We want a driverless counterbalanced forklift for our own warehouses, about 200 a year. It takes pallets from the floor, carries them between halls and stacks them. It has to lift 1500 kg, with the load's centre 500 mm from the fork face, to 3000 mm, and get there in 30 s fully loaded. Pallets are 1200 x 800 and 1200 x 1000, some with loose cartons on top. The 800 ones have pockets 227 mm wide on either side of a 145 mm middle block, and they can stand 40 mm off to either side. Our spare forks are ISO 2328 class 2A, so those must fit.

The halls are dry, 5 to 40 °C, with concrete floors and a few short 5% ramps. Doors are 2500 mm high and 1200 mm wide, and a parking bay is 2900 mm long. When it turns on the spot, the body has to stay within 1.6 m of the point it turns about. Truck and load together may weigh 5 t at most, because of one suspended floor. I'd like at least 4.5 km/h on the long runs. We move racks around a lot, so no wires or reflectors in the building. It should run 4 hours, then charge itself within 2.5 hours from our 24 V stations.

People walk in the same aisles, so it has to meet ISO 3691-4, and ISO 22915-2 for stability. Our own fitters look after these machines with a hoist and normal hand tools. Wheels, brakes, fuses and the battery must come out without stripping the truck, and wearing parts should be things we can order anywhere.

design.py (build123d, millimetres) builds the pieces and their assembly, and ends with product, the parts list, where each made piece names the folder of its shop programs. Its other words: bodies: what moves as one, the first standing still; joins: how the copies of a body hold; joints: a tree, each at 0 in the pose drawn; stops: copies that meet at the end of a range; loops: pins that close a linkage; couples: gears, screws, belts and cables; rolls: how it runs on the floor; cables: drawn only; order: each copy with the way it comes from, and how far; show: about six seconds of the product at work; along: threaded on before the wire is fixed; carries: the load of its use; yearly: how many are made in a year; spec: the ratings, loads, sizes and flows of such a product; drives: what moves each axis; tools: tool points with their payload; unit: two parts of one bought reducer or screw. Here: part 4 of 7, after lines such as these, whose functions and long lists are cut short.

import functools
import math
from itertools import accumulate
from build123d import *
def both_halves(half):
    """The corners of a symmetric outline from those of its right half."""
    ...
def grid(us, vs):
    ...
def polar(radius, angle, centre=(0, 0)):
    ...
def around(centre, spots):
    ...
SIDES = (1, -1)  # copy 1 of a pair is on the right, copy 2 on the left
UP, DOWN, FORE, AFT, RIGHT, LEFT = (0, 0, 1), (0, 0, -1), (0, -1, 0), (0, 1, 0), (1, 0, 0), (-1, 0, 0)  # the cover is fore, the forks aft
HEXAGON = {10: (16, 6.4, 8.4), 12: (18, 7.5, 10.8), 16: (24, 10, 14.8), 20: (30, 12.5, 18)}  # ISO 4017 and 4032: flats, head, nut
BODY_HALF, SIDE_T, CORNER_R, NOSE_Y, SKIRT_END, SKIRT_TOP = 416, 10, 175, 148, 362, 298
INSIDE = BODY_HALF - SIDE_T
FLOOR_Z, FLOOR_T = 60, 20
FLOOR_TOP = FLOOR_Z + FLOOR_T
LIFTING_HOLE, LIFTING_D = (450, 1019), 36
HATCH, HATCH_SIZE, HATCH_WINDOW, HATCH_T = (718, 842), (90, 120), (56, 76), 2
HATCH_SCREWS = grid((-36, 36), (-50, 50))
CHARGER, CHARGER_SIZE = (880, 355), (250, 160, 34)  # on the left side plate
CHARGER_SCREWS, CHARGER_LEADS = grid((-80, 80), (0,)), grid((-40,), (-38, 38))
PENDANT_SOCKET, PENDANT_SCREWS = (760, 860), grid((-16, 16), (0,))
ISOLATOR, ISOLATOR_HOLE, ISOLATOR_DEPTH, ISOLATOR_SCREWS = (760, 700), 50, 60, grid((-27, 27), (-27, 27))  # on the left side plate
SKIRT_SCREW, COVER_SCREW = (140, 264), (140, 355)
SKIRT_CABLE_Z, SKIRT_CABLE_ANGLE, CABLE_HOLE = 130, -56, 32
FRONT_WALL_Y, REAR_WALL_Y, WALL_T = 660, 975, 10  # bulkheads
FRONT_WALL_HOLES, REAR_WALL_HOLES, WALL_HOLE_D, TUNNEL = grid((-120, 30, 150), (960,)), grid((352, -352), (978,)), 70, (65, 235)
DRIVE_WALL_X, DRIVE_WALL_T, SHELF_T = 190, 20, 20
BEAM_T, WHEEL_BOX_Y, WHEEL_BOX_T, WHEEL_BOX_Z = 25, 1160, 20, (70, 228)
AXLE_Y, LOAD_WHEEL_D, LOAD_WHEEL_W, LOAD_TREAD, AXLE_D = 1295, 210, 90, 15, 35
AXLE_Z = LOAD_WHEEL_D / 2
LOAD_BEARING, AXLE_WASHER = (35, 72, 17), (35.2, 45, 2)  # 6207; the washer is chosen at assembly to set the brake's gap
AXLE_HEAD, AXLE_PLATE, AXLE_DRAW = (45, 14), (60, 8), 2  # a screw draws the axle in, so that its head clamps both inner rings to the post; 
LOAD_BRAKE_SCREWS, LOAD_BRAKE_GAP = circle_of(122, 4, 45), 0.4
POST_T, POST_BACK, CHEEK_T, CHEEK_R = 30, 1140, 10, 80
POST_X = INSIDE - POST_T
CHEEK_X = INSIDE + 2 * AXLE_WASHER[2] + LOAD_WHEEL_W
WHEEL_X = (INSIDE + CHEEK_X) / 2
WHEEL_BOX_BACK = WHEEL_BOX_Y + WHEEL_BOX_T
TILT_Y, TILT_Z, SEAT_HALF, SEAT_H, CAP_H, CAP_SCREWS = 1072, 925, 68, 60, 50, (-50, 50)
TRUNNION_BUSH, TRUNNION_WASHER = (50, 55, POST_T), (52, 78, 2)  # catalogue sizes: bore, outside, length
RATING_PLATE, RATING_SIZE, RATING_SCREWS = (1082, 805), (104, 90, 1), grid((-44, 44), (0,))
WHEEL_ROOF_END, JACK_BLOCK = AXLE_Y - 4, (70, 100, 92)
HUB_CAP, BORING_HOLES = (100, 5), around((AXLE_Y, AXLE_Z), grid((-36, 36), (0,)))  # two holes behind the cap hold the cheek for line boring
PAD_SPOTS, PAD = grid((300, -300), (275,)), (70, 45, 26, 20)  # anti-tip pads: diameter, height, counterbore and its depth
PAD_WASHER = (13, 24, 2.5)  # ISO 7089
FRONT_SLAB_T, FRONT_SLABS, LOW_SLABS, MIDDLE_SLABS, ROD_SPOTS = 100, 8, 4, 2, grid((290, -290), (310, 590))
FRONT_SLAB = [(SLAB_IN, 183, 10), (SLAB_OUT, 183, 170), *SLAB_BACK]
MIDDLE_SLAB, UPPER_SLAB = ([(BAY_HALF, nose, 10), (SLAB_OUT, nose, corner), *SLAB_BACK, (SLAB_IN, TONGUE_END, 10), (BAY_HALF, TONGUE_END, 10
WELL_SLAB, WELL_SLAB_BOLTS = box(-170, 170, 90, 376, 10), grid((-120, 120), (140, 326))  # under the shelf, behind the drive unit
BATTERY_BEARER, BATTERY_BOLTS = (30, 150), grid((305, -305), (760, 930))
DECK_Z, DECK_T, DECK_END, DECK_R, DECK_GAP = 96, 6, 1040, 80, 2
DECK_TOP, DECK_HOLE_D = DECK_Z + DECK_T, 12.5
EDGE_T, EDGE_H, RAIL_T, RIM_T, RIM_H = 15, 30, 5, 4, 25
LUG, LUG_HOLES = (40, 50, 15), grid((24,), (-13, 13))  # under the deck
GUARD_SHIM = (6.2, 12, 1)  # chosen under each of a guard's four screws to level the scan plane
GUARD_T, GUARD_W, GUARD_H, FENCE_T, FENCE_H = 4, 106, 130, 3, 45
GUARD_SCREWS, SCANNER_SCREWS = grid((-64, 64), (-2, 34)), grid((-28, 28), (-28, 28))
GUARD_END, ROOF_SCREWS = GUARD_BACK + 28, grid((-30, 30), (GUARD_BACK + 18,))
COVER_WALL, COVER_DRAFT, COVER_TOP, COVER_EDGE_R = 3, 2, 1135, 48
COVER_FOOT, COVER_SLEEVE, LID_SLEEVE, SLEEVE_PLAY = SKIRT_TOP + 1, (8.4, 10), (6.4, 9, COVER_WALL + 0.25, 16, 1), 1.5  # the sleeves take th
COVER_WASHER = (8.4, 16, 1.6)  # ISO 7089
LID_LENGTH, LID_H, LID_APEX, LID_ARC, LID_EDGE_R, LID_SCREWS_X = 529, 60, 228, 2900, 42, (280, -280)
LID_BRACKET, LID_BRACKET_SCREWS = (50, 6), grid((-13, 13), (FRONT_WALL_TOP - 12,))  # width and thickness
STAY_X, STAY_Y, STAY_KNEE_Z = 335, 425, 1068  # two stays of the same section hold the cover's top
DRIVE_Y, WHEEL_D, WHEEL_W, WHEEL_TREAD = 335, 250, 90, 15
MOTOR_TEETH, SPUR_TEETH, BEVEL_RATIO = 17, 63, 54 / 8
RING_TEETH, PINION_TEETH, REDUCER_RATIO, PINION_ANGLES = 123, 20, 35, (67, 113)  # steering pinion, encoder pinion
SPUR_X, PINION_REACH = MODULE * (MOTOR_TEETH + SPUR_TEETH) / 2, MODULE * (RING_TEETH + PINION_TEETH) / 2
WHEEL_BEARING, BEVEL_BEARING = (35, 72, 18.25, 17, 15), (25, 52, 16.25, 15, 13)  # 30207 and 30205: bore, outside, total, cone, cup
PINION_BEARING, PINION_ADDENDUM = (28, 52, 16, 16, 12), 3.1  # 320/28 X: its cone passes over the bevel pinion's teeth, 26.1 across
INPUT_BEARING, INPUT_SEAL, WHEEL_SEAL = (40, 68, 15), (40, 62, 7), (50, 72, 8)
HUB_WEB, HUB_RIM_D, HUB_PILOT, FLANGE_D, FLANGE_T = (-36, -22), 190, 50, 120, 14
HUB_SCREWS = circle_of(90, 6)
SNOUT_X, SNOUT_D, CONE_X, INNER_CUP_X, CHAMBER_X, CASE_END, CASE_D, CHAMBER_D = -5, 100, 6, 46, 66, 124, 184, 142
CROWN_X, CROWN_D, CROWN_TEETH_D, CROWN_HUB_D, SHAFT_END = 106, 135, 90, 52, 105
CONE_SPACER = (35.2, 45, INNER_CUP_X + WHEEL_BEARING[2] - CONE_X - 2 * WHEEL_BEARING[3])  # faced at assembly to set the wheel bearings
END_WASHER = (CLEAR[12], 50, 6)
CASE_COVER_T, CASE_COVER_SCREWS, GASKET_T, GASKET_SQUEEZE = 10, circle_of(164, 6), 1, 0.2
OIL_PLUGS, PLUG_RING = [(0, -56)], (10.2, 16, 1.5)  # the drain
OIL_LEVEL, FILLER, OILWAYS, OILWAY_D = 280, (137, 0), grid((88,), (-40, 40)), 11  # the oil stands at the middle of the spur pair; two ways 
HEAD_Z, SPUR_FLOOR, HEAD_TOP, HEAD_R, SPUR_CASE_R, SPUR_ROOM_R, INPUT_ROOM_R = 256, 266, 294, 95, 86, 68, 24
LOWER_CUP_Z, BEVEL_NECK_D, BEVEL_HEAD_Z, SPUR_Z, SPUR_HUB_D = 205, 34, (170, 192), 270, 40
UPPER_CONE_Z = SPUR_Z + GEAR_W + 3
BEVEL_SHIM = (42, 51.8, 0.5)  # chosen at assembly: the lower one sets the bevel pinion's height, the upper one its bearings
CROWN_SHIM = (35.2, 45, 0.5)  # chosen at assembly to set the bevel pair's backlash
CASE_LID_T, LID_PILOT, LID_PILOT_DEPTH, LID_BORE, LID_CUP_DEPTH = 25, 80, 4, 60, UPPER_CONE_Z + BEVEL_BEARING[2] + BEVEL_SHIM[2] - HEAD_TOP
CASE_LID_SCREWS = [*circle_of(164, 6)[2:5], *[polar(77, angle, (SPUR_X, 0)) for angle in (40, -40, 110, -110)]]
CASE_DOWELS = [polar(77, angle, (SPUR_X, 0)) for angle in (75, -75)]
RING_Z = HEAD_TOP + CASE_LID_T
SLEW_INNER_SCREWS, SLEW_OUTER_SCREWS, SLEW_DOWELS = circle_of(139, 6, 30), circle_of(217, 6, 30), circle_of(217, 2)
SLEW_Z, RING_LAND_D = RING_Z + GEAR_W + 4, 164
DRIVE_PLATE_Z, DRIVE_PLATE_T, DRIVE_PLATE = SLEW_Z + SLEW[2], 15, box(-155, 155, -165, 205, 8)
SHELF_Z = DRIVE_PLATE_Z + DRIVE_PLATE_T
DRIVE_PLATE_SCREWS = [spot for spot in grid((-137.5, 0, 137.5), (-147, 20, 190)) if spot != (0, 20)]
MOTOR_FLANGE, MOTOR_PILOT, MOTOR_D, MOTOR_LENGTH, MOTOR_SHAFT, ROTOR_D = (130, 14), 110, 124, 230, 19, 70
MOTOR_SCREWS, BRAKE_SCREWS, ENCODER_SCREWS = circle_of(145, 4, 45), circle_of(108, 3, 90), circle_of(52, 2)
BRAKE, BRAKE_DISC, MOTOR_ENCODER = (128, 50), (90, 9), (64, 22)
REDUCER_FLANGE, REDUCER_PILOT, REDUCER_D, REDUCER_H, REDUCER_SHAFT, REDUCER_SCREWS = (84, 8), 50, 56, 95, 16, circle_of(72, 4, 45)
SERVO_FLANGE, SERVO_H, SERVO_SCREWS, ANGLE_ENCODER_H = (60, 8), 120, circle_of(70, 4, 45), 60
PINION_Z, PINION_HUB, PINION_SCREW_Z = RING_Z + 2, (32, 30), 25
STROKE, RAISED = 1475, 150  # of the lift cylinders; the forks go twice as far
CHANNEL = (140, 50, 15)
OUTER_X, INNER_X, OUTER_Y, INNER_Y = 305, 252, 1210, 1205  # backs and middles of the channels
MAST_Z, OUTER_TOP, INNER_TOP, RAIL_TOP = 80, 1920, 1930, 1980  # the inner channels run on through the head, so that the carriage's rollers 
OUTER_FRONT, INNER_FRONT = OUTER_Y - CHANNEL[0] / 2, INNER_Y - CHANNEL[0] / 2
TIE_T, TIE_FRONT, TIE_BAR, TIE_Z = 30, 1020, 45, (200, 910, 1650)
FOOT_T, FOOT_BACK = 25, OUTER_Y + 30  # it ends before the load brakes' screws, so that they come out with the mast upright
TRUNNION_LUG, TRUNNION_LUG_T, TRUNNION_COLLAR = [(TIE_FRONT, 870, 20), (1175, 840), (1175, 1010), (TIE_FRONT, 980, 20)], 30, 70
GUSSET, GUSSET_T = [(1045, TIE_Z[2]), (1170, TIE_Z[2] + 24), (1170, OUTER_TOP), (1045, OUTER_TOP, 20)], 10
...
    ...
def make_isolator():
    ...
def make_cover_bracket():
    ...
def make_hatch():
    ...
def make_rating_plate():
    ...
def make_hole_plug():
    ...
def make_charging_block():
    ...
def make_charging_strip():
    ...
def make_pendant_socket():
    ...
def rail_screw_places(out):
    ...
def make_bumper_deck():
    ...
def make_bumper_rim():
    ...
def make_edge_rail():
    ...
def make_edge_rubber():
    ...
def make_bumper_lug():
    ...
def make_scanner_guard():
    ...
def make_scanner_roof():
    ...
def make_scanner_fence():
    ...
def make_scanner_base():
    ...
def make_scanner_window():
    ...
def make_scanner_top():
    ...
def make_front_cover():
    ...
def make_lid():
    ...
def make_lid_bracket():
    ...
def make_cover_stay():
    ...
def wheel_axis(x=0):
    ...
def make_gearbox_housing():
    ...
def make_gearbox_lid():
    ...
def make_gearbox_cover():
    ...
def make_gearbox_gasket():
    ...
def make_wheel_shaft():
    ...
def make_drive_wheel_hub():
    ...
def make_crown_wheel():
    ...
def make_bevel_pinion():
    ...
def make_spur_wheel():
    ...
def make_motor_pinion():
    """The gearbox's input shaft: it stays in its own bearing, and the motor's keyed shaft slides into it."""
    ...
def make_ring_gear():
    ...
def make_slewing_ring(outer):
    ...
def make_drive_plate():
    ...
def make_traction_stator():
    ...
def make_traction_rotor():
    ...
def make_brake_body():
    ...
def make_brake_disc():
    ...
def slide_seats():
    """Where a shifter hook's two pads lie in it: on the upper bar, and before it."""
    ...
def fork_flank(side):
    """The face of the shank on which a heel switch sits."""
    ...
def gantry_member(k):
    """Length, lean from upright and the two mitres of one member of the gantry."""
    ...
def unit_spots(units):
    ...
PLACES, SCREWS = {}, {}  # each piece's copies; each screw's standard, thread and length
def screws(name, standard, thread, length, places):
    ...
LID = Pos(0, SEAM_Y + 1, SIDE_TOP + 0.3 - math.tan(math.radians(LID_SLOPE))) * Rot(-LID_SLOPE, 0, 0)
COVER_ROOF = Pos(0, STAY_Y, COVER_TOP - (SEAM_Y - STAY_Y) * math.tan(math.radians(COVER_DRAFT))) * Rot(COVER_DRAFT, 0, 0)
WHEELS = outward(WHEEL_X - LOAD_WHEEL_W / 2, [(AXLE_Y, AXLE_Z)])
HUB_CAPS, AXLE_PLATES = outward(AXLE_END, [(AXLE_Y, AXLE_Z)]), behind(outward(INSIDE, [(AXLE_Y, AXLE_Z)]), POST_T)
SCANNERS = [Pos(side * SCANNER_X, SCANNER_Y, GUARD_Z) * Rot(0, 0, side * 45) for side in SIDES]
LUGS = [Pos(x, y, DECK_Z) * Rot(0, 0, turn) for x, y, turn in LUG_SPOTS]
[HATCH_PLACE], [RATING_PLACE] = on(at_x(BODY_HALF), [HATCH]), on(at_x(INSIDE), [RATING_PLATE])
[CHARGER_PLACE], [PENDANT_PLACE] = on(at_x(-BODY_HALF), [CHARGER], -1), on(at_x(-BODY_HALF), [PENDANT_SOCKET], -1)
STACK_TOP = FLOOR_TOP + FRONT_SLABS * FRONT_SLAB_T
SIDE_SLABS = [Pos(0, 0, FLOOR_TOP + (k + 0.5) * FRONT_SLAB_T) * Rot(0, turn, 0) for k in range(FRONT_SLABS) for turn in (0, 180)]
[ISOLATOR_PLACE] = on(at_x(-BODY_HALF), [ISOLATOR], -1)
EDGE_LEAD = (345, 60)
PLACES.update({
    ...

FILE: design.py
    "Left mast post": [Pos(-POST_X - POST_T / 2, 0, 0)],
    "Wheel box front": pair((INSIDE + CHEEK_X + CHEEK_T) / 2, WHEEL_BOX_Y),
    "Wheel cheek": pair(CHEEK_X + CHEEK_T / 2),
    "Wheel roof": pair(WHEEL_X, 0, WHEEL_BOX_Z[1]),
    "Jack block": pair(WHEEL_X, WHEEL_BOX_BACK + JACK_BLOCK[1] / 2, WHEEL_BOX_Z[1]),
    "Trunnion seat": pair(POST_X + POST_T / 2, TILT_Y, TILT_Z),
    "Trunnion cap": pair(POST_X + POST_T / 2, TILT_Y, TILT_Z),
    "Trunnion bush": outward(POST_X, [(TILT_Y, TILT_Z)]),
    "Trunnion washer": outward(POST_X - TRUNNION_WASHER[2], [(TILT_Y, TILT_Z)]),
    "Load wheel hub": WHEELS,
    "Load tyre": WHEELS,
    "Load brake body": WHEELS,
    "Load brake disc": WHEELS,
    "Load bearing outer ring": within(WHEELS, [Pos(), Pos(0, 0, LOAD_WHEEL_W - LOAD_BEARING[2])]),
    "Load bearing inner ring": within(WHEELS, [Pos(), Pos(0, 0, LOAD_WHEEL_W - LOAD_BEARING[2])]),
    "Axle washer": within(WHEELS, [Pos(0, 0, -AXLE_WASHER[2])]),
    "Bearing spacer": within(WHEELS, [Pos(0, 0, LOAD_BEARING[2])]),
    "Load axle": HUB_CAPS,
    "Hub cap": HUB_CAPS,
    "Axle plate": AXLE_PLATES,
    "Anti-tip pad": on(at_z(FLOOR_Z - PAD[1]), PAD_SPOTS),
    "Front ballast": SIDE_SLABS[:2 * LOW_SLABS],
    "Middle ballast": SIDE_SLABS[2 * LOW_SLABS:2 * (LOW_SLABS + MIDDLE_SLABS)],
    "Upper ballast": SIDE_SLABS[2 * (LOW_SLABS + MIDDLE_SLABS):],
    "Well ballast": [Pos(0, FRONT_WALL_Y, 0)],
    "Battery bearer": pair(BATTERY_BOLTS[0][0], BATTERY_Y, FLOOR_TOP),
    "Ballast nut": on(at_z(STACK_TOP + TRAY_T), ROD_SPOTS),
    "Cover bracket": pair(SKIRT_SCREW[0], NOSE_Y + SIDE_T),
    "Cover spacer": on(at_y(NOSE_Y + COVER_WALL + 0.1), both_halves([COVER_SCREW])),
    "Lid sleeve": within([LID], on(at_z(LID_H + 0.15), grid(LID_SCREWS_X, (LID_APEX,)), -1)),
    "Cover sleeve": within([COVER_ROOF], on(at_z(0.15), grid((STAY_X, -STAY_X), (0,)), -1)),
    "Cover washer": on(at_y(NOSE_Y - 0.2), both_halves([COVER_SCREW])),
    "Pad washer": on(at_z(FLOOR_Z - PAD[3]), PAD_SPOTS, -1),
    "Bulkhead grommet": on(at_y(FRONT_WALL_Y), FRONT_WALL_HOLES, -1) + on(at_y(REAR_WALL_Y), REAR_WALL_HOLES, -1),
    "Deck grommet": on(at_z(DECK_TOP), [EDGE_LEAD], -1),
    "Skirt grommet": [facing(point, -way) for point, way in map(skirt_corner, SIDES)],
    "Charger grommet": on(at_x(-INSIDE), around(CHARGER, CHARGER_LEADS), -1),
    "Hatch": [HATCH_PLACE],
    "Rating plate": [RATING_PLACE],
    "Hole plug": outward(BODY_HALF, [LIFTING_HOLE]),
    "Charging block": [CHARGER_PLACE],
    "Charging strip": [CHARGER_PLACE * Pos(0, v, 0) for _, v in CHARGER_LEADS],
    "Pendant socket": [PENDANT_PLACE],
    "Isolator": [ISOLATOR_PLACE],
    "Bumper deck": [Pos(0, 0, DECK_Z)],
    "Bumper rim": [Pos()],
    "Edge rail": [Pos()],
    "Edge rubber": [Pos()],
    "Bumper lug": LUGS,
    "Scanner guard": SCANNERS,
    "Guard shim": within(SCANNERS, on(at_z(-GUARD_SHIM[2]), GUARD_SCREWS)),
    "Scanner roof": within(SCANNERS, [Pos(0, 0, GUARD_H)]),
    **{name: within(SCANNERS, [Pos(0, 0, GUARD_T)]) for name in ("Scanner fence", "Scanner base", "Scanner window", "Scanner top")},
    "Front cover": [Pos()],
    "Lid": [LID],
    "Lid bracket": pair(LID_SCREWS_X[0]),
    "Cover stay": pair(STAY_X),
})
screws("Trunnion bolt", "ISO4017", 12, 70, within(PLACES["Trunnion cap"], on(at_z(CAP_H), grid((0,), CAP_SCREWS))))
screws("Axle screw", "ISO10642", 10, 30, within(AXLE_PLATES, [Pos(0, 0, AXLE_PLATE[1] - 0.1)]))
screws("Hub cap screw", "ISO10642", 6, 16, within(HUB_CAPS, [Pos(0, 0, HUB_CAP[1] - 0.1)]))
screws("Well ballast bolt", "ISO4017", 12, 30, on(at_y(FRONT_WALL_Y + WALL_T), WELL_SLAB_BOLTS, -1))
screws("Load brake screw", "ISO4762", 8, 45, [place for side in SIDES for place in on(at_x(side * POST_X), around((AXLE_Y, AXLE_Z), LOAD_BRAKE_SCREWS), -side)])
screws("Brake disc screw", "ISO10642", 6, 60, within(WHEELS, on(at_z(LOAD_WHEEL_W), LOAD_BRAKE_SCREWS)))
screws("Isolator screw", "ISO7380", 5, 12, within([ISOLATOR_PLACE], on(at_z(4), ISOLATOR_SCREWS)))
screws("Pad screw", "ISO4762", 12, 40, within(PLACES["Pad washer"], [Pos(0, 0, PAD_WASHER[2])]))
screws("Ballast rod", "ROD", 20, 850, on(at_z(FLOOR_Z + 850), ROD_SPOTS))
screws("Skirt screw", "ISO7380", 8, 20, on(at_y(NOSE_Y), both_halves([SKIRT_SCREW])))
screws("Cover screw", "ISO7380", 8, 20, within(PLACES["Cover washer"], [Pos(0, 0, COVER_WASHER[2])]))
screws("Lid bracket screw", "ISO7380", 6, 16, on(at_y(FRONT_WALL_Y + WALL_T + LID_BRACKET[1]), bracket_spots(LID_SCREWS_X[0]), -1))
screws("Stay screw", "ISO7380", 6, 16, on(at_y(FRONT_WALL_Y - LID_BRACKET[1]), bracket_spots(STAY_X)))
screws("Lid screw", "ISO7380", 6, 12, behind(PLACES["Lid sleeve"], LID_SLEEVE[4]))
screws("Cover top screw", "ISO7380", 6, 12, behind(PLACES["Cover sleeve"], LID_SLEEVE[4]))
screws("Hatch screw", "ISO7380", 4, 10, within([HATCH_PLACE], on(at_z(HATCH_T), HATCH_SCREWS)))
screws("Rating plate screw", "ISO7380", 4, 8, within([RATING_PLACE], on(at_z(RATING_SIZE[2]), RATING_SCREWS)))
screws("Charging block screw", "ISO4762", 8, 20, within([CHARGER_PLACE], on(at_z(10), CHARGER_SCREWS)))
screws("Socket screw", "ISO7380", 4, 10, within([PENDANT_PLACE], on(at_z(3), PENDANT_SCREWS)))
screws("Deck screw", "ISO7380", 6, 16, within(LUGS, on(at_z(DECK_T), LUG_HOLES)))
screws("Rail screw", "ISO7380", 4, 8, rail_screw_places(-RIM_T))
screws("Guard screw", "ISO7380", 6, 10, within(SCANNERS, on(at_z(GUARD_T), GUARD_SCREWS)))
screws("Roof screw", "ISO7380", 4, 8, within(SCANNERS, on(at_z(GUARD_H + GUARD_T), ROOF_SCREWS)))
screws("Scanner screw", "ISO7380", 5, 12, within(SCANNERS, on(Plane.XY, SCANNER_SCREWS, -1)))


DRIVE = Pos(0, DRIVE_Y, 0)
WHEEL = DRIVE * wheel_axis().location
BEVEL_SHAFT = DRIVE * Pos(SPUR_X, 0, 0) * Rot(0, 0, 180 + 180 / SPUR_TEETH)  # a gap faces the pinion's tooth
MOTOR = DRIVE * Pos(0, 0, SHELF_Z)
BRAKE_PLACE = MOTOR * Pos(0, 0, MOTOR_LENGTH)
REDUCER, ANGLE_ENCODER = [MOTOR * Pos(*polar(PINION_REACH, angle)) for angle in PINION_ANGLES]
PINION_SHAFTS = [case * Rot(0, 0, 180 + 180 / PINION_TEETH + angle * (1 + RING_TEETH / PINION_TEETH)) for case, angle in zip((REDUCER, ANGLE_ENCODER), PINION_ANGLES)]
SERVO = REDUCER * Pos(0, 0, REDUCER_H) * Rot(0, 0, 45)
CASE_COVER = WHEEL * Pos(0, 0, CASE_END + GASKET_T - GASKET_SQUEEZE)
WHEEL_BEARINGS = [WHEEL * Pos(0, 0, CONE_X + WHEEL_BEARING[2]) * Rot(180, 0, 0), WHEEL * Pos(0, 0, INNER_CUP_X)]
LOWER_CUP, UPPER_CUP = BEVEL_SHAFT * Pos(0, 0, LOWER_CUP_Z), BEVEL_SHAFT * Pos(0, 0, UPPER_CONE_Z + BEVEL_BEARING[2]) * Rot(180, 0, 0)
PLACES.update({
    "Gearbox housing": [DRIVE],
    "Gearbox lid": [DRIVE * Pos(0, 0, HEAD_TOP)],  # it and the ring gear are bedded in liquid sealant
    "Gearbox dowel": within([DRIVE], on(at_z(HEAD_TOP - 10), CASE_DOWELS)),
    "Gearbox gasket": [WHEEL * Pos(0, 0, CASE_END)],
    "Gearbox cover": [CASE_COVER],
    **{name: [WHEEL] for name in ("Wheel shaft", "Drive wheel hub", "Crown wheel")},
    "Cone spacer": [WHEEL * Pos(0, 0, CONE_X + WHEEL_BEARING[3])],
    "Plug ring": within([CASE_COVER], on(at_z(CASE_COVER_T), OIL_PLUGS)),
    "Bevel shim": within([LOWER_CUP, UPPER_CUP], [Pos(0, 0, -BEVEL_SHIM[2])]),
    "Crown shim": [WHEEL * Pos(0, 0, INNER_CUP_X + WHEEL_BEARING[2])],
    "Level plug": within([DRIVE], on(at_x(SPUR_X + SPUR_CASE_R - 1), [(0, OIL_LEVEL)])),
    "Breather plug": within([DRIVE], on(at_z(RING_Z), [FILLER])),
    "Slewing dowel": within([DRIVE], on(at_z(DRIVE_PLATE_Z - 10), SLEW_DOWELS)),
    "Drive tyre": [WHEEL * Pos(0, 0, -WHEEL_W / 2)],
    "End washer": [WHEEL * Pos(0, 0, CROWN_X)],
    "Wheel seal": [WHEEL * Pos(0, 0, SNOUT_X + 1)],
    "Wheel bearing cup": WHEEL_BEARINGS,
    "Wheel bearing cone": WHEEL_BEARINGS,
    "Pinion bearing cup": [LOWER_CUP],
    "Pinion bearing cone": [LOWER_CUP],
    "Bevel bearing cup": [UPPER_CUP],
    "Bevel bearing cone": [UPPER_CUP],
    "Bevel pinion": [BEVEL_SHAFT],
    "Spur wheel": [BEVEL_SHAFT * Pos(0, 0, SPUR_Z)],
    "Motor pinion": [DRIVE],
    "Ring gear": [DRIVE * Pos(0, 0, RING_Z)],
    "Input bearing outer ring": [DRIVE * Pos(0, 0, RING_Z - LID_PILOT_DEPTH)],
    "Input bearing inner ring": [DRIVE * Pos(0, 0, RING_Z - LID_PILOT_DEPTH)],
    "Input seal": [DRIVE * Pos(0, 0, SLEW_Z - 2 + INPUT_SEAL[2]) * Rot(180, 0, 0)],
    "Slewing outer ring": [DRIVE * Pos(0, 0, SLEW_Z)],
    "Slewing inner ring": [DRIVE * Pos(0, 0, SLEW_Z)],
    "Drive plate": [DRIVE * Pos(0, 0, DRIVE_PLATE_Z)],
    "Traction stator": [MOTOR],
    "Traction rotor": [MOTOR],
    "Brake body": [BRAKE_PLACE],
    "Brake disc": [BRAKE_PLACE],
    "Motor encoder": [BRAKE_PLACE * Pos(0, 0, BRAKE[1])],
    "Reducer case": [REDUCER],
    "Reducer output": PINION_SHAFTS[:1],
    "Reducer input": [REDUCER * Rot(0, 0, 45)],
    "Steering stator": [SERVO],
    "Steering rotor": [SERVO],
    "Angle encoder case": [ANGLE_ENCODER],
    "Angle encoder shaft": PINION_SHAFTS[1:],
    "Steering pinion": within(PINION_SHAFTS, [Pos(0, 0, PINION_Z - SHELF_Z)]),
})
screws("Wheel screw", "ISO4762", 10, 25, within([WHEEL], on(at_z(HUB_WEB[0]), HUB_SCREWS, -1)))
screws("Crown bolt", "ISO4017", 12, 25, [WHEEL * Pos(0, 0, CROWN_X + END_WASHER[2])])
screws("Gearbox cover screw", "ISO7380", 8, 25, within([CASE_COVER], on(at_z(CASE_COVER_T), CASE_COVER_SCREWS)))
screws("Oil plug", "ISO7380", 10, 12, within(PLACES["Plug ring"], [Pos(0, 0, PLUG_RING[2])]))
screws("Gearbox lid screw", "ISO10642", 8, 40, within([DRIVE], on(at_z(RING_Z - 0.1), CASE_LID_SCREWS)))
screws("Slewing inner screw", "ISO4762", 10, 50, within([DRIVE], on(at_z(DRIVE_PLATE_Z - 12), SLEW_INNER_SCREWS)))
screws("Slewing outer screw", "ISO4762", 10, 35, within([MOTOR], on(Plane.XY, SLEW_OUTER_SCREWS)))
screws("Drive plate bolt", "ISO4762", 12, 35, within([MOTOR], on(at_z(SHELF_T), DRIVE_PLATE_SCREWS)))
screws("Motor screw", "ISO4762", 8, 25, within([MOTOR], on(at_z(MOTOR_FLANGE[1]), MOTOR_SCREWS)))
screws("Brake screw", "ISO4762", 6, 60, within([BRAKE_PLACE], on(at_z(BRAKE[1]), BRAKE_SCREWS)))
screws("Encoder screw", "ISO4762", 4, 10, within([BRAKE_PLACE], on(at_z(BRAKE[1] + 4), ENCODER_SCREWS)))
screws("Reducer screw", "ISO4762", 5, 20, within([REDUCER, ANGLE_ENCODER], on(at_z(REDUCER_FLANGE[1]), REDUCER_SCREWS)))
screws("Servo screw", "ISO4762", 5, 16, within([SERVO], on(at_z(SERVO_FLANGE[1]), SERVO_SCREWS)))
screws("Pinion set screw", "ISO4026", 6, 8, within(PLACES["Steering pinion"], on(at_y(-REDUCER_SHAFT / 2 - 8), [(0, PINION_SCREW_Z)])))


INNER, CARRIAGE = Pos(0, 0, RAISED), Pos(0, 0, 2 * RAISED)
MAST_COLLAR, CARRIAGE_COLLAR = OUTER_X - CHANNEL[2] - ROLLER_GAP - ROLLER[2] - INNER_X, INNER_X - CHANNEL[2] - ROLLER_GAP - ROLLER[2] - CHEEK_IN - CARRIAGE_T
MAST_STUBS = within([INNER], outward(INNER_X, [(OUTER_Y, FOOT_ROLLER_Z)])) + behind(outward(OUTER_X, [(TOP_ROLLER_Y, TOP_ROLLER_Z)]), CHANNEL[2])  # two on the inner mast, two on the outer
MAST_PADS = [Plane((side * MAST_PAD_X, OUTER_FRONT + CHANNEL[2], MAST_PAD_Z), UP, AFT).location for side in SIDES]
CARRIAGE_STUBS = within([CARRIAGE], outward(CHEEK_IN + CARRIAGE_T, grid((INNER_Y,), CARRIAGE_ROLLERS_Z)))
ROLLERS = within(MAST_STUBS, [Pos(0, 0, MAST_COLLAR)]) + within(CARRIAGE_STUBS, [Pos(0, 0, CARRIAGE_COLLAR)])
SHEAVES = within([INNER], on(at_y(SHEAVE_Y + SHEAVE[1] / 2), grid(SHEAVE_X, (SHEAVE_Z,))))
MAST_SEATS = pair(SHEAVE_X[0] + CHAIN_R, SHEAVE_Y, TIE_Z[2] + TIE_T)
CARRIAGE_SEATS = within([CARRIAGE], pair(SHEAVE_X[0] - CHAIN_R, SHEAVE_Y, ARM_Z + ARM_T))
MAST_ANCHORS, CARRIAGE_ANCHORS = (within(seats, [Pos(0, 0, JAM_NUT[1] + spare)]) for seats, spare in zip((MAST_SEATS, CARRIAGE_SEATS), TAKE_UP))
ANCHOR_NUTS = behind(MAST_SEATS, TIE_T) + behind(CARRIAGE_SEATS, ARM_T)
RAM_PLACE = Plane((0, RAM_BASE_Y, RAM_Z), LEFT, AFT).location
RAM_LUG_X = RAM_EYE[1] / 2 + 0.5 + RAM_LUG_T / 2
RAM_PINS = on(at_x(RAM_LUG_X + RAM_LUG_T / 2), grid((RAM_BASE_Y, RAM_Y), (RAM_Z,)))
SHIFTER_PLACE = CARRIAGE * Plane((SHIFTER_X[0], SHIFTER_Y, SHIFTER_Z), AFT, RIGHT).location
SHIFTER_CLOSED = SHIFTER_X[1] - SHIFTER_X[0] - SHIFT
SHIFTER_BALLS = within([CARRIAGE], [facing((x, SHIFTER_Y, SHIFTER_Z), way) for x, way in zip(SHIFTER_X, (FORE, AFT))])  # each looks at its lug
SHIFTER_WASHERS = behind(SHIFTER_BALLS, SHIFTER_BALL[2] / 2)
BARREL_FEET = on(at_z(MAST_Z - FOOT_T), both_halves([(LIFT_X, OUTER_Y)]), -1)
CLAMPS = turned_pair(OUTER_X, OUTER_Y, CLAMP_Z)
WEAR_PADS = within([CARRIAGE], on(at_y(LOWER_BAR_Y + BAR_T), both_halves([(SLIDE_X, WEAR_PAD_Z)]), -1))
FORKS = within([CARRIAGE], pair(FORK_X, FORK_FACE, FORK_TOP))
HEEL_SWITCHES = [fork * fork_flank(-side).location for fork, side in zip(FORKS, SIDES)]
SLIDE_HOOKS = within([CARRIAGE], pair(SLIDE_X))
SLIDE_PADS = within(SLIDE_HOOKS, [seat.location for seat in slide_seats()])
TIP_SENSORS = within(FORKS, [Pos(0, TIP_SENSOR_Y, -TIP_SKIN)])
WIRE_ENCODER_PLACE, TILT_SENSOR_PLACE = (Pos(*WIRE_ENCODER, z + TIE_T) for z in TIE_Z[:2])
MAST_SWITCH_PLACE, HOSE_CLAMP_PLACE = Pos(*MAST_SWITCH_SPOT, TIE_Z[1] + TIE_T), Pos(*HOSE_CLAMP_SPOT, TIE_Z[2] + TIE_T)
[SHIFT_SENSOR_PLACE] = within([CARRIAGE], on(at_z(UPPER_BAR_Z), [(SHIFT_SENSOR_X, UPPER_BAR_Y + BAR_T / 2)], -1))
[SENSOR_HUB_PLACE] = within([CARRIAGE], on(at_y(UPPER_BAR_Y), [(0, CARRIAGE_TOP - UPPER_BAR_H / 2)]))
CAMERA_PLACE = CARRIAGE * Pos(0, UPPER_BAR_Y + BAR_T / 2, CARRIAGE_TOP)
PLACES.update({
    "Outer channel": turned_pair(OUTER_X, OUTER_Y),
    "Right channel top": [Pos(OUTER_X, OUTER_Y, 0)],
    "Left channel top": [Pos(-OUTER_X, OUTER_Y, 0)],

    "Mast pad": MAST_PADS,
    "Mast pad sleeve": within(MAST_PADS, on(Plane.XY, MAST_PAD_SCREWS)),
    "Mast foot": [Pos(0, 0, MAST_Z)],
    "Mast tie": [Pos(0, 0, z) for z in TIE_Z],
    "Trunnion lug": pair(OUTER_X + TRUNNION_LUG_T / 2),
    "Trunnion": outward(OUTER_X, [(TILT_Y, TILT_Z)]),
    "Chain guard": pair(OUTER_X + GUSSET_T / 2),
    "Ram mast lug": pair(RAM_LUG_X),
    "Ram foot lug": pair(RAM_LUG_X),
    "Ram pin": RAM_PINS[1:],
    "Load pin": RAM_PINS[:1],
    "Pin keeper": RAM_PINS[:1],
    "Ram bush": on(at_x(-RAM_BUSH[2] / 2), grid((RAM_BASE_Y, RAM_Y), (RAM_Z,))),
    "Ram circlip": within(RAM_PINS[1:], [Pos(0, 0, -2 * RAM_LUG_X - RAM_LUG_T - 0.35 - RAM_CLIP[2])]),
    "Tilt barrel": [RAM_PLACE],
    "Tilt rod": [RAM_PLACE * Pos(0, 0, RAM_OUT)],
    "Lift barrel": pair(LIFT_X, OUTER_Y),
    "Lift rod": pair(LIFT_X, OUTER_Y, RAISED),
    "Barrel washer": BARREL_FEET,
    "Cylinder clamp": CLAMPS,
    "Right inner channel": [INNER * Pos(INNER_X, INNER_Y, 0)],
    "Left inner channel": [INNER * Pos(-INNER_X, INNER_Y, 0)],
    "Mast rail": within([INNER], [Plane((side * INNER_X, MAST_RAIL_Y, (MAST_RAIL_Z + INNER_TOP) / 2), UP, (0, side, 0)).location for side in SIDES]),
    "Switch vane": [INNER * Pos(MAST_SWITCH_SPOT[0] + VANE_GAP, INNER_FRONT, TIE_Z[1] + TIE_T + MAST_SWITCH[1] / 2)],
    "Mast head": [INNER * Pos(0, 0, INNER_TOP)],
    "Head band": [INNER * Pos(0, 0, INNER_TOP + HEAD_T)],
    "Foot tie": [INNER * Pos(0, INNER_FRONT, 0)],
    "Mast stub": MAST_STUBS,
    "Carriage stub": CARRIAGE_STUBS,
    "Roller shim": within(ROLLERS, [Pos(0, 0, -ROLLER_SHIM[2])]),
    "Roller inner ring": ROLLERS,
    "Roller outer ring": ROLLERS,
    "Sheave hanger": [INNER * Pos(x, INNER_FRONT, SHEAVE_Z) for x in SHEAVE_X],
    "Chain keeper": [INNER * Pos(x, INNER_FRONT - HANGER_T, SHEAVE_Z) for x in SHEAVE_X],
    "Sheave pin": within([INNER], on(at_y(INNER_FRONT), grid(SHEAVE_X, (SHEAVE_Z,)))),
    "Sheave": SHEAVES,
    "Sheave bush": SHEAVES,
    "Sheave circlip": within(SHEAVES, [Pos(0, 0, SHEAVE[1] + 0.25)]),
    "Mast chain anchor": MAST_ANCHORS,
    "Pipe union": [facing((side * PIPE[0], y, z), way) for side in SIDES for y, z, way in ((PIPE_START, PIPE[2], AFT), (PIPE[1], PIPE_END, UP))],
    "Carriage chain anchor": CARRIAGE_ANCHORS,
    "Anchor nut": ANCHOR_NUTS,
    "Anchor jam nut": MAST_SEATS + CARRIAGE_SEATS,
    "Anchor lock nut": within(ANCHOR_NUTS, [Pos(0, 0, HEXAGON[16][2])]),
    "Wire encoder": [WIRE_ENCODER_PLACE],
    "Tilt sensor": [TILT_SENSOR_PLACE],
    "Mast switch": [MAST_SWITCH_PLACE],
    "Hose clamp": [HOSE_CLAMP_PLACE],
    "Shift sensor": [SHIFT_SENSOR_PLACE],
    "Carriage cheek": within([CARRIAGE], pair(CHEEK_IN + CARRIAGE_T / 2)),
    "Anchor arm": [CARRIAGE * Pos(0, 0, ARM_Z + ARM_T / 2) * Rot(0, turn, 0) for turn in (0, 180)],
    "Upper carriage bar": [CARRIAGE * Pos(0, UPPER_BAR_Y, CARRIAGE_TOP)],
    "Lower carriage bar": [CARRIAGE],
    "Hose bar": [CARRIAGE * Pos(0, CHEEK_FRONT + 10, HOSE_BAR_Z)],
    "Wire arm": [CARRIAGE * Pos(WIRE_ENCODER[0], 0, UPPER_BAR_Z)],
    "Shifter hook": SLIDE_HOOKS,
    "Slide pad": SLIDE_PADS,
    "Grease nipple": within(SLIDE_PADS, [Pos(0, 0, SLIDE_WALL)]) + outward(INSIDE, [(TILT_Y, TILT_Z)]),
    "Wear pad": WEAR_PADS,
    "Wear pad sleeve": within(WEAR_PADS, on(Plane.XY, WEAR_PAD_SCREWS)),
    "Keeper": [CARRIAGE * Pos(SHIFTER_X[0], LOWER_BAR_Y - KEEPER[2] - HOOK_PLAY, FORK_BARS_Z[0] + BAR_H + KEEPER[2])],
    "Shifter barrel lug": [CARRIAGE * Pos(SHIFTER_X[0], UPPER_BAR_BACK, SHIFTER_Z)],
    "Frame upright": within([CARRIAGE], pair(SHIFTER_X[1], TOP_BAR_Y)),
    "Frame foot": within([CARRIAGE], turned_pair(0, FORK_BACK + FRAME_FOOT_T / 2)),
    "Shifter barrel": [SHIFTER_PLACE],
    "Shifter rod": [SHIFTER_PLACE * Pos(0, 0, SHIFT)],
    "Shifter ball": SHIFTER_BALLS,
    "Shifter pin": within(SHIFTER_BALLS, [Pos(0, 0, SHIFTER_BALL[2] / 2 + SHIFTER_LUG[1])]),
    "Shifter washer": SHIFTER_WASHERS,
    "Shifter end plate": within([CARRIAGE], pair(FRAME_HALF + END_PLATE_T / 2)),
    "Top fork bar": [CARRIAGE * Pos(0, FORK_BACK, FORK_BARS_Z[1])],
    "Low fork bar": [CARRIAGE * Pos(0, FORK_BACK, FORK_BARS_Z[0]) * Rot(0, 180, 0)],
    "Fork": FORKS,
    "Fork latch": within(FORKS, [Pos(0, LATCH_Y, FORK_SHANK)]),
    "Backrest hoop": [CARRIAGE * Pos(0, BACKREST_Y, 0)],
    "Backrest rail": [CARRIAGE * Pos(0, BACKREST_Y, BACKREST_RAIL)],
    "Backrest slat": [CARRIAGE * Pos(x, BACKREST_Y, BACKREST_RAIL + BACKREST_BAR[1] / 2) for x in SLAT_X],
    "Heel switch": HEEL_SWITCHES,
    "Tip sensor": TIP_SENSORS,
    "Sensor hub": [SENSOR_HUB_PLACE],
    "Pallet camera": [CAMERA_PLACE],
})
screws("Barrel bolt", "ISO4017", 12, 30, within(BARREL_FEET, [Pos(0, 0, END_WASHER[2])]))
screws("Pin keeper screw", "ISO4762", 6, 16, within(RAM_PINS[:1], on(at_z(PIN_KEEPER[3]), PIN_KEEPER_SCREWS)))
screws("Clamp screw", "ISO7380", 8, 16, within(CLAMPS, on(at_x(CLAMP_T), grid(CLAMP_SCREWS, (0,)))))
screws("Rod screw", "ISO7380", 10, 45, within([INNER], pair(LIFT_X, OUTER_Y, INNER_TOP + HEAD_T)))
screws("Foot tie screw", "ISO4762", 12, 30, within([INNER], on(at_y(INNER_FRONT - FOOT_TIE[1]), FOOT_TIE_SCREWS)))
screws("Wire encoder screw", "ISO4762", 6, 16, within([WIRE_ENCODER_PLACE, TILT_SENSOR_PLACE], on(at_z(5), WIRE_ENCODER_SCREWS)))
screws("Mast switch screw", "ISO4762", 5, 12, within([MAST_SWITCH_PLACE], on(at_z(5), MAST_SWITCH_SCREWS)))
screws("Hose clamp screw", "ISO4762", 6, 35, within([HOSE_CLAMP_PLACE], on(at_z(HOSE_CLAMP[3]), HOSE_CLAMP_SCREWS)))
screws("Mast pad screw", "ISO7380", 6, 16, within(PLACES["Mast pad sleeve"], [Pos(0, 0, PAD_SLEEVE[2])]))
screws("Wear pad screw", "ISO7380", 6, 16, within(PLACES["Wear pad sleeve"], [Pos(0, 0, PAD_SLEEVE[2])]))
screws("Keeper screw", "ISO4762", 10, 25, within([CARRIAGE], on(at_z(FORK_BARS_Z[0] + BAR_H + KEEPER[2]), around((SHIFTER_X[0], FORK_BACK), KEEPER_SCREWS))))
screws("Shifter screw", "ISO4762", 10, 20, within(SHIFTER_WASHERS, [Pos(0, 0, SHIFTER_WASHER[2])]))
screws("Slide pad screw", "ISO7380", 6, 35, within(SLIDE_PADS, on(at_z(SLIDE_WALL), SLIDE_PAD_SCREWS)))
screws("Shift sensor screw", "ISO4762", 5, 12, within([SHIFT_SENSOR_PLACE], on(at_z(4), SHIFT_SENSOR_SCREWS)))
screws("Backrest bolt", "ISO4017", 10, 30, within([CARRIAGE], [place for side in SIDES for place in on(at_x(side * (FRAME_HALF - BACKREST_BAR[1])), grid((BACKREST_Y,), BACKREST_SCREWS), -side)]))
screws("Heel switch screw", "ISO4762", 5, 12, within(HEEL_SWITCHES, on(at_z(5), HEEL_SWITCH_SCREWS)))
screws("Tip sensor screw", "ISO10642", 4, 12, within(TIP_SENSORS, on(at_z(TIP_SKIN - 0.1), TIP_SENSOR_SCREWS)))
screws("Sensor hub screw", "ISO4762", 5, 12, within([SENSOR_HUB_PLACE], on(at_z(5), SENSOR_HUB_SCREWS)))
screws("Camera screw", "ISO4762", 6, 16, within([CAMERA_PLACE], on(at_z(4), CAMERA_SCREWS)))


def member(k):
    """A member of the gantry on the right, and the same turned to the left."""
    x, z = GANTRY_PATH[k]
    return [Pos(0, GANTRY_Y, 0) * Rot(0, 0, turn) * Pos(x, 0, z) * Rot(0, gantry_member(k)[1], 0) for turn in (0, 180)]


UPPER_FACE = UPPER_X + GANTRY_BOX[1] / 2
LOWER_COVERS, UPPER_COVERS = turned_pair(LEG_X + GANTRY_BOX[1] / 2, GANTRY_Y), turned_pair(UPPER_FACE, GANTRY_Y)
VENTS = within(UPPER_COVERS, on(Plane.YZ, [(0, VENT_Z)]))
LAMP_FEET = turned_pair(UPPER_FACE, GANTRY_Y, LAMP_FOOT_Z)
STOP_BUTTONS = outward(UPPER_FACE, around((GANTRY_Y, 0), [STOP_BUTTON]))
BUTTONS = on(at_y(BOX_FACE_Y), grid((-BUTTON_X, BUTTON_X), BUTTONS_Z))
[SCREEN_PLACE], [BOARD_PLACE] = on(at_y(BOX_FACE_Y), [(0, SCREEN_Z)]), on(at_y(BOX_BACK_Y - STANDOFF_H), [BOARD])
LIDAR_PLACE, ANTENNA_PLACE, BEACON_PLACE = Pos(0, LIDAR_Y, LIDAR_Z), Pos(0, GANTRY_Y, GANTRY_TOP + HOOD_H), Pos(*BEACON, BOX_ROOF_Z)
PUMP = Pos(PUMP_X, PUMP_Y, STACK_TOP + TRAY_T)
[PRESSURE_SENSOR_PLACE] = within([PUMP], on(at_y(MANIFOLD[1] / 2), [PRESSURE_PORT], -1))
PLACES.update({
    "Lower leg": member(0),
    "Leg crank": member(1),
    "Right upper leg": member(2)[:1],
    "Left upper leg": [Pos(-UPPER_X, GANTRY_Y, GANTRY_PATH[2][1])],
    "Arch slope": member(3),
    "Arch beam": member(4)[:1],
    "Lower leg cover": LOWER_COVERS,
    "Upper leg cover": UPPER_COVERS,
    "Lidar saddle": [Pos(0, GANTRY_FRONT, 0), Pos(0, GANTRY_BACK + SADDLE_T, 0)],
    "Lidar bracket": [LIDAR_PLACE],
    "Lidar": [LIDAR_PLACE * Pos(0, 0, GUARD_T)],
    "Antenna hood": [Pos(0, GANTRY_Y, 0)],
    "Antenna": [ANTENNA_PLACE],
    "Vent": VENTS,
    "Stack light foot": LAMP_FEET,
    **{f"{colour} lamp": pair(LAMP_X, GANTRY_Y, LAMP_Z + k * LAMP_TIER) for k, colour in enumerate(("Green", "Amber", "Red"))},
    "Stack light tie": pair(LAMP_X, GANTRY_Y, LAMP_Z + 3 * LAMP_TIER),
    "Roof grommet": on(at_z(BOX_ROOF_Z), [ROOF_HOLE], -1),
    "Beacon": [BEACON_PLACE],
    "Radio": [Pos(*RADIO, BOX_ROOF_Z)],
    "Stop button": STOP_BUTTONS,
    "Start button": BUTTONS[:1],
    "Reset button": BUTTONS[1:2],
    "Pause button": BUTTONS[2:3],
    "Selector switch": BUTTONS[3:],
    "Panel nut": behind(BUTTONS + [BEACON_PLACE], BOX_T) + behind(STOP_BUTTONS, GANTRY_BOX[2]) + behind([ANTENNA_PLACE], HOOD_T),
    "Box front": [Pos()],
    "Box floor": [Pos(0, 0, BOX_FLOOR_Z)],
    "Box roof": [Pos(0, 0, BOX_ROOF_Z)],
    "Box back": [Pos(0, BOX_BACK_Y, 0)],
    "Box block": [Pos(side * (BOX_HALF - BOX_T - BOX_BLOCK[0] / 2), GANTRY_FRONT - BOX_BLOCK[1] / 2, z) for side in SIDES for z in BOX_BLOCKS_Z],
    "Lamp grommet": outward(BOX_INSIDE, [(GANTRY_Y, LAMP_FOOT_Z)]),
    "Arch grommet": on(at_z(GANTRY_TOP), [(0, GANTRY_Y)], -1) + on(at_z(GANTRY_TOP - GANTRY_BOX[1]), [(0, GANTRY_Y)]),
    "Leg foot grommet": outward(INSIDE, around((GANTRY_Y, 0), LEG_CABLES[:1])),
    "Leg top grommet": outward(BOX_INSIDE, around((GANTRY_Y, 0), [LEG_EXIT])),
    "Leg washer": outward(BODY_HALF + GANTRY_BOX[2], around((GANTRY_Y, 0), LEG_SCREWS)),
    "Screen": [SCREEN_PLACE],
    "Screen glass": [SCREEN_PLACE],
    **{name: on(at_y(BOX_BACK_Y), [unit[:2]]) for name, unit in BOX_UNITS.items()},
    "IO board": [BOARD_PLACE],
    "Standoff": within([BOARD_PLACE], on(at_z(-STANDOFF_H), BOARD_SCREWS)),
    "Power plate": [Pos(0, FRONT_WALL_Y, 0)],
    **{name: on(at_y(POWER_Y), [unit[:2]]) for name, unit in POWER_UNITS.items()},
    "Battery": [Pos(0, BATTERY_Y, BATTERY_Z)],
    "Pump tray": [Pos(0, 0, STACK_TOP)],
    **{name: [PUMP] for name in ("Pump manifold", "Pump motor", "Oil tank")},
    "Pressure sensor": [PRESSURE_SENSOR_PLACE],
    "Horn": [Pos(*HORN, STACK_TOP + TRAY_T)],
})
screws("Leg screw", "ISO4762", 10, 16, within(PLACES["Leg washer"], [Pos(0, 0, LEG_WASHER[2])]))
screws("Leg cover screw", "ISO7380", 4, 6, within(LOWER_COVERS, on(at_x(LEG_COVER_T), LOWER_COVER_SCREWS)) + within(UPPER_COVERS, on(at_x(LEG_COVER_T), UPPER_COVER_SCREWS)))
screws("Vent screw", "ISO7380", 4, 6, within(VENTS, on(at_z(2), VENT_SCREWS)))
screws("Stack light screw", "ISO7380", 4, 8, within(LAMP_FEET, on(at_x(4), LAMP_SCREWS)))
screws("Lidar bracket screw", "ISO7380", 5, 10, within([LIDAR_PLACE], on(at_y(LIDAR_BACK), LIDAR_BRACKET_SCREWS)))
screws("Lidar screw", "ISO7380", 4, 10, within([LIDAR_PLACE], on(Plane.XY, LIDAR_SCREWS, -1)))
screws("Radio screw", "ISO7380", 4, 8, on(at_z(BOX_ROOF_Z - BOX_T), around(RADIO, RADIO_SCREWS), -1))
screws("Box screw", "ISO7380", 4, 10, outward(BOX_HALF, grid((GANTRY_FRONT - BOX_BLOCK[1] / 2,), BOX_BLOCKS_Z)))
screws("Screen screw", "ISO4762", 3, 6, within([SCREEN_PLACE], on(at_z(-BOX_T), SCREEN_SCREWS, -1)))
screws("Module screw", "ISO4762", 4, 10, on(at_y(BOX_BACK_Y - UNIT_FLANGE), unit_spots(BOX_UNITS)))
screws("Board screw", "ISO4762", 3, 6, within([BOARD_PLACE], on(at_z(BOARD_SIZE[2]), BOARD_SCREWS)))
screws("Power plate screw", "ISO4762", 8, 16, on(at_y(POWER_Y), POWER_PLATE_SCREWS))
screws("Controller screw", "ISO4762", 6, 12, on(at_y(POWER_Y - UNIT_FLANGE), unit_spots(POWER_UNITS)))
screws("Battery bolt", "ISO4017", 16, 35, on(at_z(BATTERY_Z + BATTERY_FOOT_T), BATTERY_BOLTS))
screws("Pump screw", "ISO4762", 10, 20, within([PUMP], on(at_z(-TRAY_T), PUMP_SCREWS, -1)))
screws("Pump flange screw", "ISO4762", 6, 20, within([PUMP], on(at_x(-MANIFOLD[0] / 2 - PUMP_FLANGE_T), PUMP_FLANGE_SCREWS, -1)))
screws("Tank screw", "ISO4762", 5, 12, within([PUMP], on(at_z(TANK_FOOT[2]), TANK_SCREWS)))
screws("Horn screw", "ISO4762", 6, 12, on(at_z(STACK_TOP), [HORN], -1))


def copies(name, piece):
    return [place * piece for place in PLACES[name]]


if __name__ == "__main__":
    assembly = Compound(children=[
        *copies("Floor", make_floor()),  # Floor
        *copies("Right side plate", make_side_plate(1)),  # Right side plate
        *copies("Left side plate", make_side_plate(-1)),  # Left side plate
        *copies("Skirt", make_skirt()),  # Skirt
        *copies("Front bulkhead", make_front_bulkhead()),  # Front bulkhead
        *copies("Rear bulkhead", make_rear_bulkhead()),  # Rear bulkhead
        *copies("Drive wall", make_drive_wall()),  # Drive wall
        *copies("Drive shelf", make_drive_shelf()),  # Drive shelf
        *copies("Side beam", make_side_beam()),  # Side beam
        *copies("Right mast post", make_mast_post(1)),  # Right mast post
        *copies("Left mast post", make_mast_post(-1)),  # Left mast post
        *copies("Wheel box front", make_wheel_box_front()),  # Wheel box front
        *copies("Wheel cheek", make_wheel_cheek()),  # Wheel cheek
        *copies("Wheel roof", make_wheel_roof()),  # Wheel roof
        *copies("Jack block", make_jack_block()),  # Jack block
        *copies("Trunnion seat", make_trunnion_seat()),  # Trunnion seat
        *copies("Trunnion cap", make_trunnion_cap()),  # Trunnion cap
        *copies("Trunnion bush", make_ring(*TRUNNION_BUSH)),  # Trunnion bush
        *copies("Trunnion washer", make_ring(*TRUNNION_WASHER)),  # Trunnion washer
        *copies("Load wheel hub", make_load_wheel_hub()),  # Load wheel hub
        *copies("Load tyre", make_tyre(LOAD_WHEEL_D, LOAD_TREAD, LOAD_WHEEL_W)),  # Load tyre
        *copies("Load brake body", make_load_brake_body()),  # Load brake body
        *copies("Load brake disc", make_load_brake_disc()),  # Load brake disc
        *copies("Load bearing outer ring", make_ball_ring(LOAD_BEARING, True)),  # Load bearing outer ring
        *copies("Load bearing inner ring", make_ball_ring(LOAD_BEARING, False)),  # Load bearing inner ring

        *copies("Axle washer", make_ring(*AXLE_WASHER)),  # Axle washer
        *copies("Bearing spacer", make_ring(*AXLE_WASHER[:2], LOAD_WHEEL_W - 2 * LOAD_BEARING[2])),  # Bearing spacer
        *copies("Load axle", make_load_axle()),  # Load axle
        *copies("Hub cap", make_axle_disc(HUB_CAP, 6)),  # Hub cap
        *copies("Axle plate", make_axle_disc(AXLE_PLATE, 10)),  # Axle plate
        *copies("Anti-tip pad", make_anti_tip_pad()),  # Anti-tip pad
        *copies("Front ballast", make_side_ballast(FRONT_SLAB)),  # Front ballast
        *copies("Middle ballast", make_side_ballast(MIDDLE_SLAB)),  # Middle ballast
        *copies("Upper ballast", make_side_ballast(UPPER_SLAB)),  # Upper ballast
        *copies("Well ballast", make_well_ballast()),  # Well ballast
        *copies("Battery bearer", make_battery_bearer()),  # Battery bearer
        *copies("Ballast nut", make_nut(20)),  # Ballast nut
        *copies("Cover bracket", make_cover_bracket()),  # Cover bracket
        *copies("Cover spacer", make_flanged_bush(*COVER_SLEEVE, COVER_WALL + 0.3, 20, SIDE_T - COVER_WALL - 0.1)),  # Cover spacer
        *copies("Lid sleeve", make_flanged_bush(*LID_SLEEVE)),  # Lid sleeve
        *copies("Cover sleeve", make_flanged_bush(*LID_SLEEVE)),  # Cover sleeve
        *copies("Cover washer", make_ring(*COVER_WASHER)),  # Cover washer
        *copies("Pad washer", make_ring(*PAD_WASHER)),  # Pad washer
        *copies("Bulkhead grommet", make_grommet(WALL_HOLE_D, WALL_T)),  # Bulkhead grommet
        *copies("Deck grommet", make_grommet(DECK_HOLE_D, DECK_T)),  # Deck grommet
        *copies("Skirt grommet", make_grommet(CABLE_HOLE, SIDE_T)),  # Skirt grommet
        *copies("Charger grommet", make_grommet(CABLE_HOLE, SIDE_T)),  # Charger grommet
        *copies("Hatch", make_hatch()),  # Hatch
        *copies("Rating plate", make_rating_plate()),  # Rating plate
        *copies("Hole plug", make_hole_plug()),  # Hole plug
        *copies("Charging block", make_charging_block()),  # Charging block
        *copies("Charging strip", make_charging_strip()),  # Charging strip
        *copies("Pendant socket", make_pendant_socket()),  # Pendant socket
        *copies("Isolator", make_isolator()),  # Isolator
        *copies("Bumper deck", make_bumper_deck()),  # Bumper deck
        *copies("Bumper rim", make_bumper_rim()),  # Bumper rim
        *copies("Edge rail", make_edge_rail()),  # Edge rail
        *copies("Edge rubber", make_edge_rubber()),  # Edge rubber
        *copies("Bumper lug", make_bumper_lug()),  # Bumper lug
        *copies("Scanner guard", make_scanner_guard()),  # Scanner guard
        *copies("Guard shim", make_ring(*GUARD_SHIM)),  # Guard shim
        *copies("Scanner roof", make_scanner_roof()),  # Scanner roof
        *copies("Scanner fence", make_scanner_fence()),  # Scanner fence
        *copies("Scanner base", make_scanner_base()),  # Scanner base
        *copies("Scanner window", make_scanner_window()),  # Scanner window
        *copies("Scanner top", make_scanner_top()),  # Scanner top
        *copies("Front cover", make_front_cover()),  # Front cover
        *copies("Lid", make_lid()),  # Lid
        *copies("Lid bracket", make_lid_bracket()),  # Lid bracket
        *copies("Cover stay", make_cover_stay()),  # Cover stay
        *copies("Trunnion bolt", make_screw(*SCREWS["Trunnion bolt"])),  # Trunnion bolt
        *copies("Axle screw", make_screw(*SCREWS["Axle screw"])),  # Axle screw
        *copies("Load brake screw", make_screw(*SCREWS["Load brake screw"])),  # Load brake screw
        *copies("Brake disc screw", make_screw(*SCREWS["Brake disc screw"])),  # Brake disc screw
        *copies("Isolator screw", make_screw(*SCREWS["Isolator screw"])),  # Isolator screw
        *copies("Hub cap screw", make_screw(*SCREWS["Hub cap screw"])),  # Hub cap screw
        *copies("Pad screw", make_screw(*SCREWS["Pad screw"])),  # Pad screw
        *copies("Ballast rod", make_screw(*SCREWS["Ballast rod"])),  # Ballast rod
        *copies("Well ballast bolt", make_screw(*SCREWS["Well ballast bolt"])),  # Well ballast bolt
        *copies("Skirt screw", make_screw(*SCREWS["Skirt screw"])),  # Skirt screw
        *copies("Cover screw", make_screw(*SCREWS["Cover screw"])),  # Cover screw
        *copies("Lid bracket screw", make_screw(*SCREWS["Lid bracket screw"])),  # Lid bracket screw
        *copies("Stay screw", make_screw(*SCREWS["Stay screw"])),  # Stay screw
        *copies("Lid screw", make_screw(*SCREWS["Lid screw"])),  # Lid screw
        *copies("Cover top screw", make_screw(*SCREWS["Cover top screw"])),  # Cover top screw
        *copies("Hatch screw", make_screw(*SCREWS["Hatch screw"])),  # Hatch screw
        *copies("Rating plate screw", make_screw(*SCREWS["Rating plate screw"])),  # Rating plate screw
        *copies("Charging block screw", make_screw(*SCREWS["Charging block screw"])),  # Charging block screw
        *copies("Socket screw", make_screw(*SCREWS["Socket screw"])),  # Socket screw
        *copies("Deck screw", make_screw(*SCREWS["Deck screw"])),  # Deck screw
        *copies("Rail screw", make_screw(*SCREWS["Rail screw"])),  # Rail screw
        *copies("Guard screw", make_screw(*SCREWS["Guard screw"])),  # Guard screw
        *copies("Roof screw", make_screw(*SCREWS["Roof screw"])),  # Roof screw
        *copies("Scanner screw", make_screw(*SCREWS["Scanner screw"])),  # Scanner screw
        *copies("Gearbox housing", make_gearbox_housing()),  # Gearbox housing
        *copies("Gearbox lid", make_gearbox_lid()),  # Gearbox lid
        *copies("Gearbox dowel", make_dowel(8, 24)),  # Gearbox dowel
        *copies("Gearbox gasket", make_gearbox_gasket()),  # Gearbox gasket
        *copies("Gearbox cover", make_gearbox_cover()),  # Gearbox cover
        *copies("Wheel shaft", make_wheel_shaft()),  # Wheel shaft
        *copies("Drive wheel hub", make_drive_wheel_hub()),  # Drive wheel hub
        *copies("Crown wheel", make_crown_wheel()),  # Crown wheel
        *copies("Cone spacer", make_ring(*CONE_SPACER)),  # Cone spacer
        *copies("Plug ring", make_ring(*PLUG_RING)),  # Plug ring
        *copies("Bevel shim", make_ring(*BEVEL_SHIM)),  # Bevel shim
        *copies("Crown shim", make_ring(*CROWN_SHIM)),  # Crown shim
        *copies("Level plug", make_screw("ISO4026", 10, 10)),  # Level plug
        *copies("Breather plug", make_screw("ISO4026", 12, 16)),  # Breather plug
        *copies("Slewing dowel", make_dowel(8, 24)),  # Slewing dowel
        *copies("Drive tyre", make_tyre(WHEEL_D, WHEEL_TREAD, WHEEL_W)),  # Drive tyre
        *copies("End washer", make_ring(*END_WASHER)),  # End washer
        *copies("Wheel seal", make_lip_seal(*WHEEL_SEAL)),  # Wheel seal
        *copies("Wheel bearing cup", make_taper_ring(WHEEL_BEARING, True)),  # Wheel bearing cup
        *copies("Wheel bearing cone", make_taper_ring(WHEEL_BEARING, False)),  # Wheel bearing cone
        *copies("Pinion bearing cup", make_taper_ring(PINION_BEARING, True)),  # Pinion bearing cup
        *copies("Pinion bearing cone", make_taper_ring(PINION_BEARING, False)),  # Pinion bearing cone
        *copies("Bevel bearing cup", make_taper_ring(BEVEL_BEARING, True)),  # Bevel bearing cup
        *copies("Bevel bearing cone", make_taper_ring(BEVEL_BEARING, False)),  # Bevel bearing cone
        *copies("Bevel pinion", make_bevel_pinion()),  # Bevel pinion
        *copies("Spur wheel", make_spur_wheel()),  # Spur wheel
        *copies("Motor pinion", make_motor_pinion()),  # Motor pinion
        *copies("Ring gear", make_ring_gear()),  # Ring gear
        *copies("Input bearing outer ring", make_ball_ring(INPUT_BEARING, True)),  # Input bearing outer ring
        *copies("Input bearing inner ring", make_ball_ring(INPUT_BEARING, False)),  # Input bearing inner ring
        *copies("Input seal", make_lip_seal(*INPUT_SEAL)),  # Input seal
        *copies("Slewing outer ring", make_slewing_ring(True)),  # Slewing outer ring
        *copies("Slewing inner ring", make_slewing_ring(False)),  # Slewing inner ring
        *copies("Drive plate", make_drive_plate()),  # Drive plate
        *copies("Traction stator", make_traction_stator()),  # Traction stator
        *copies("Traction rotor", make_traction_rotor()),  # Traction rotor
        *copies("Brake body", make_brake_body()),  # Brake body
        *copies("Brake disc", make_brake_disc()),  # Brake disc
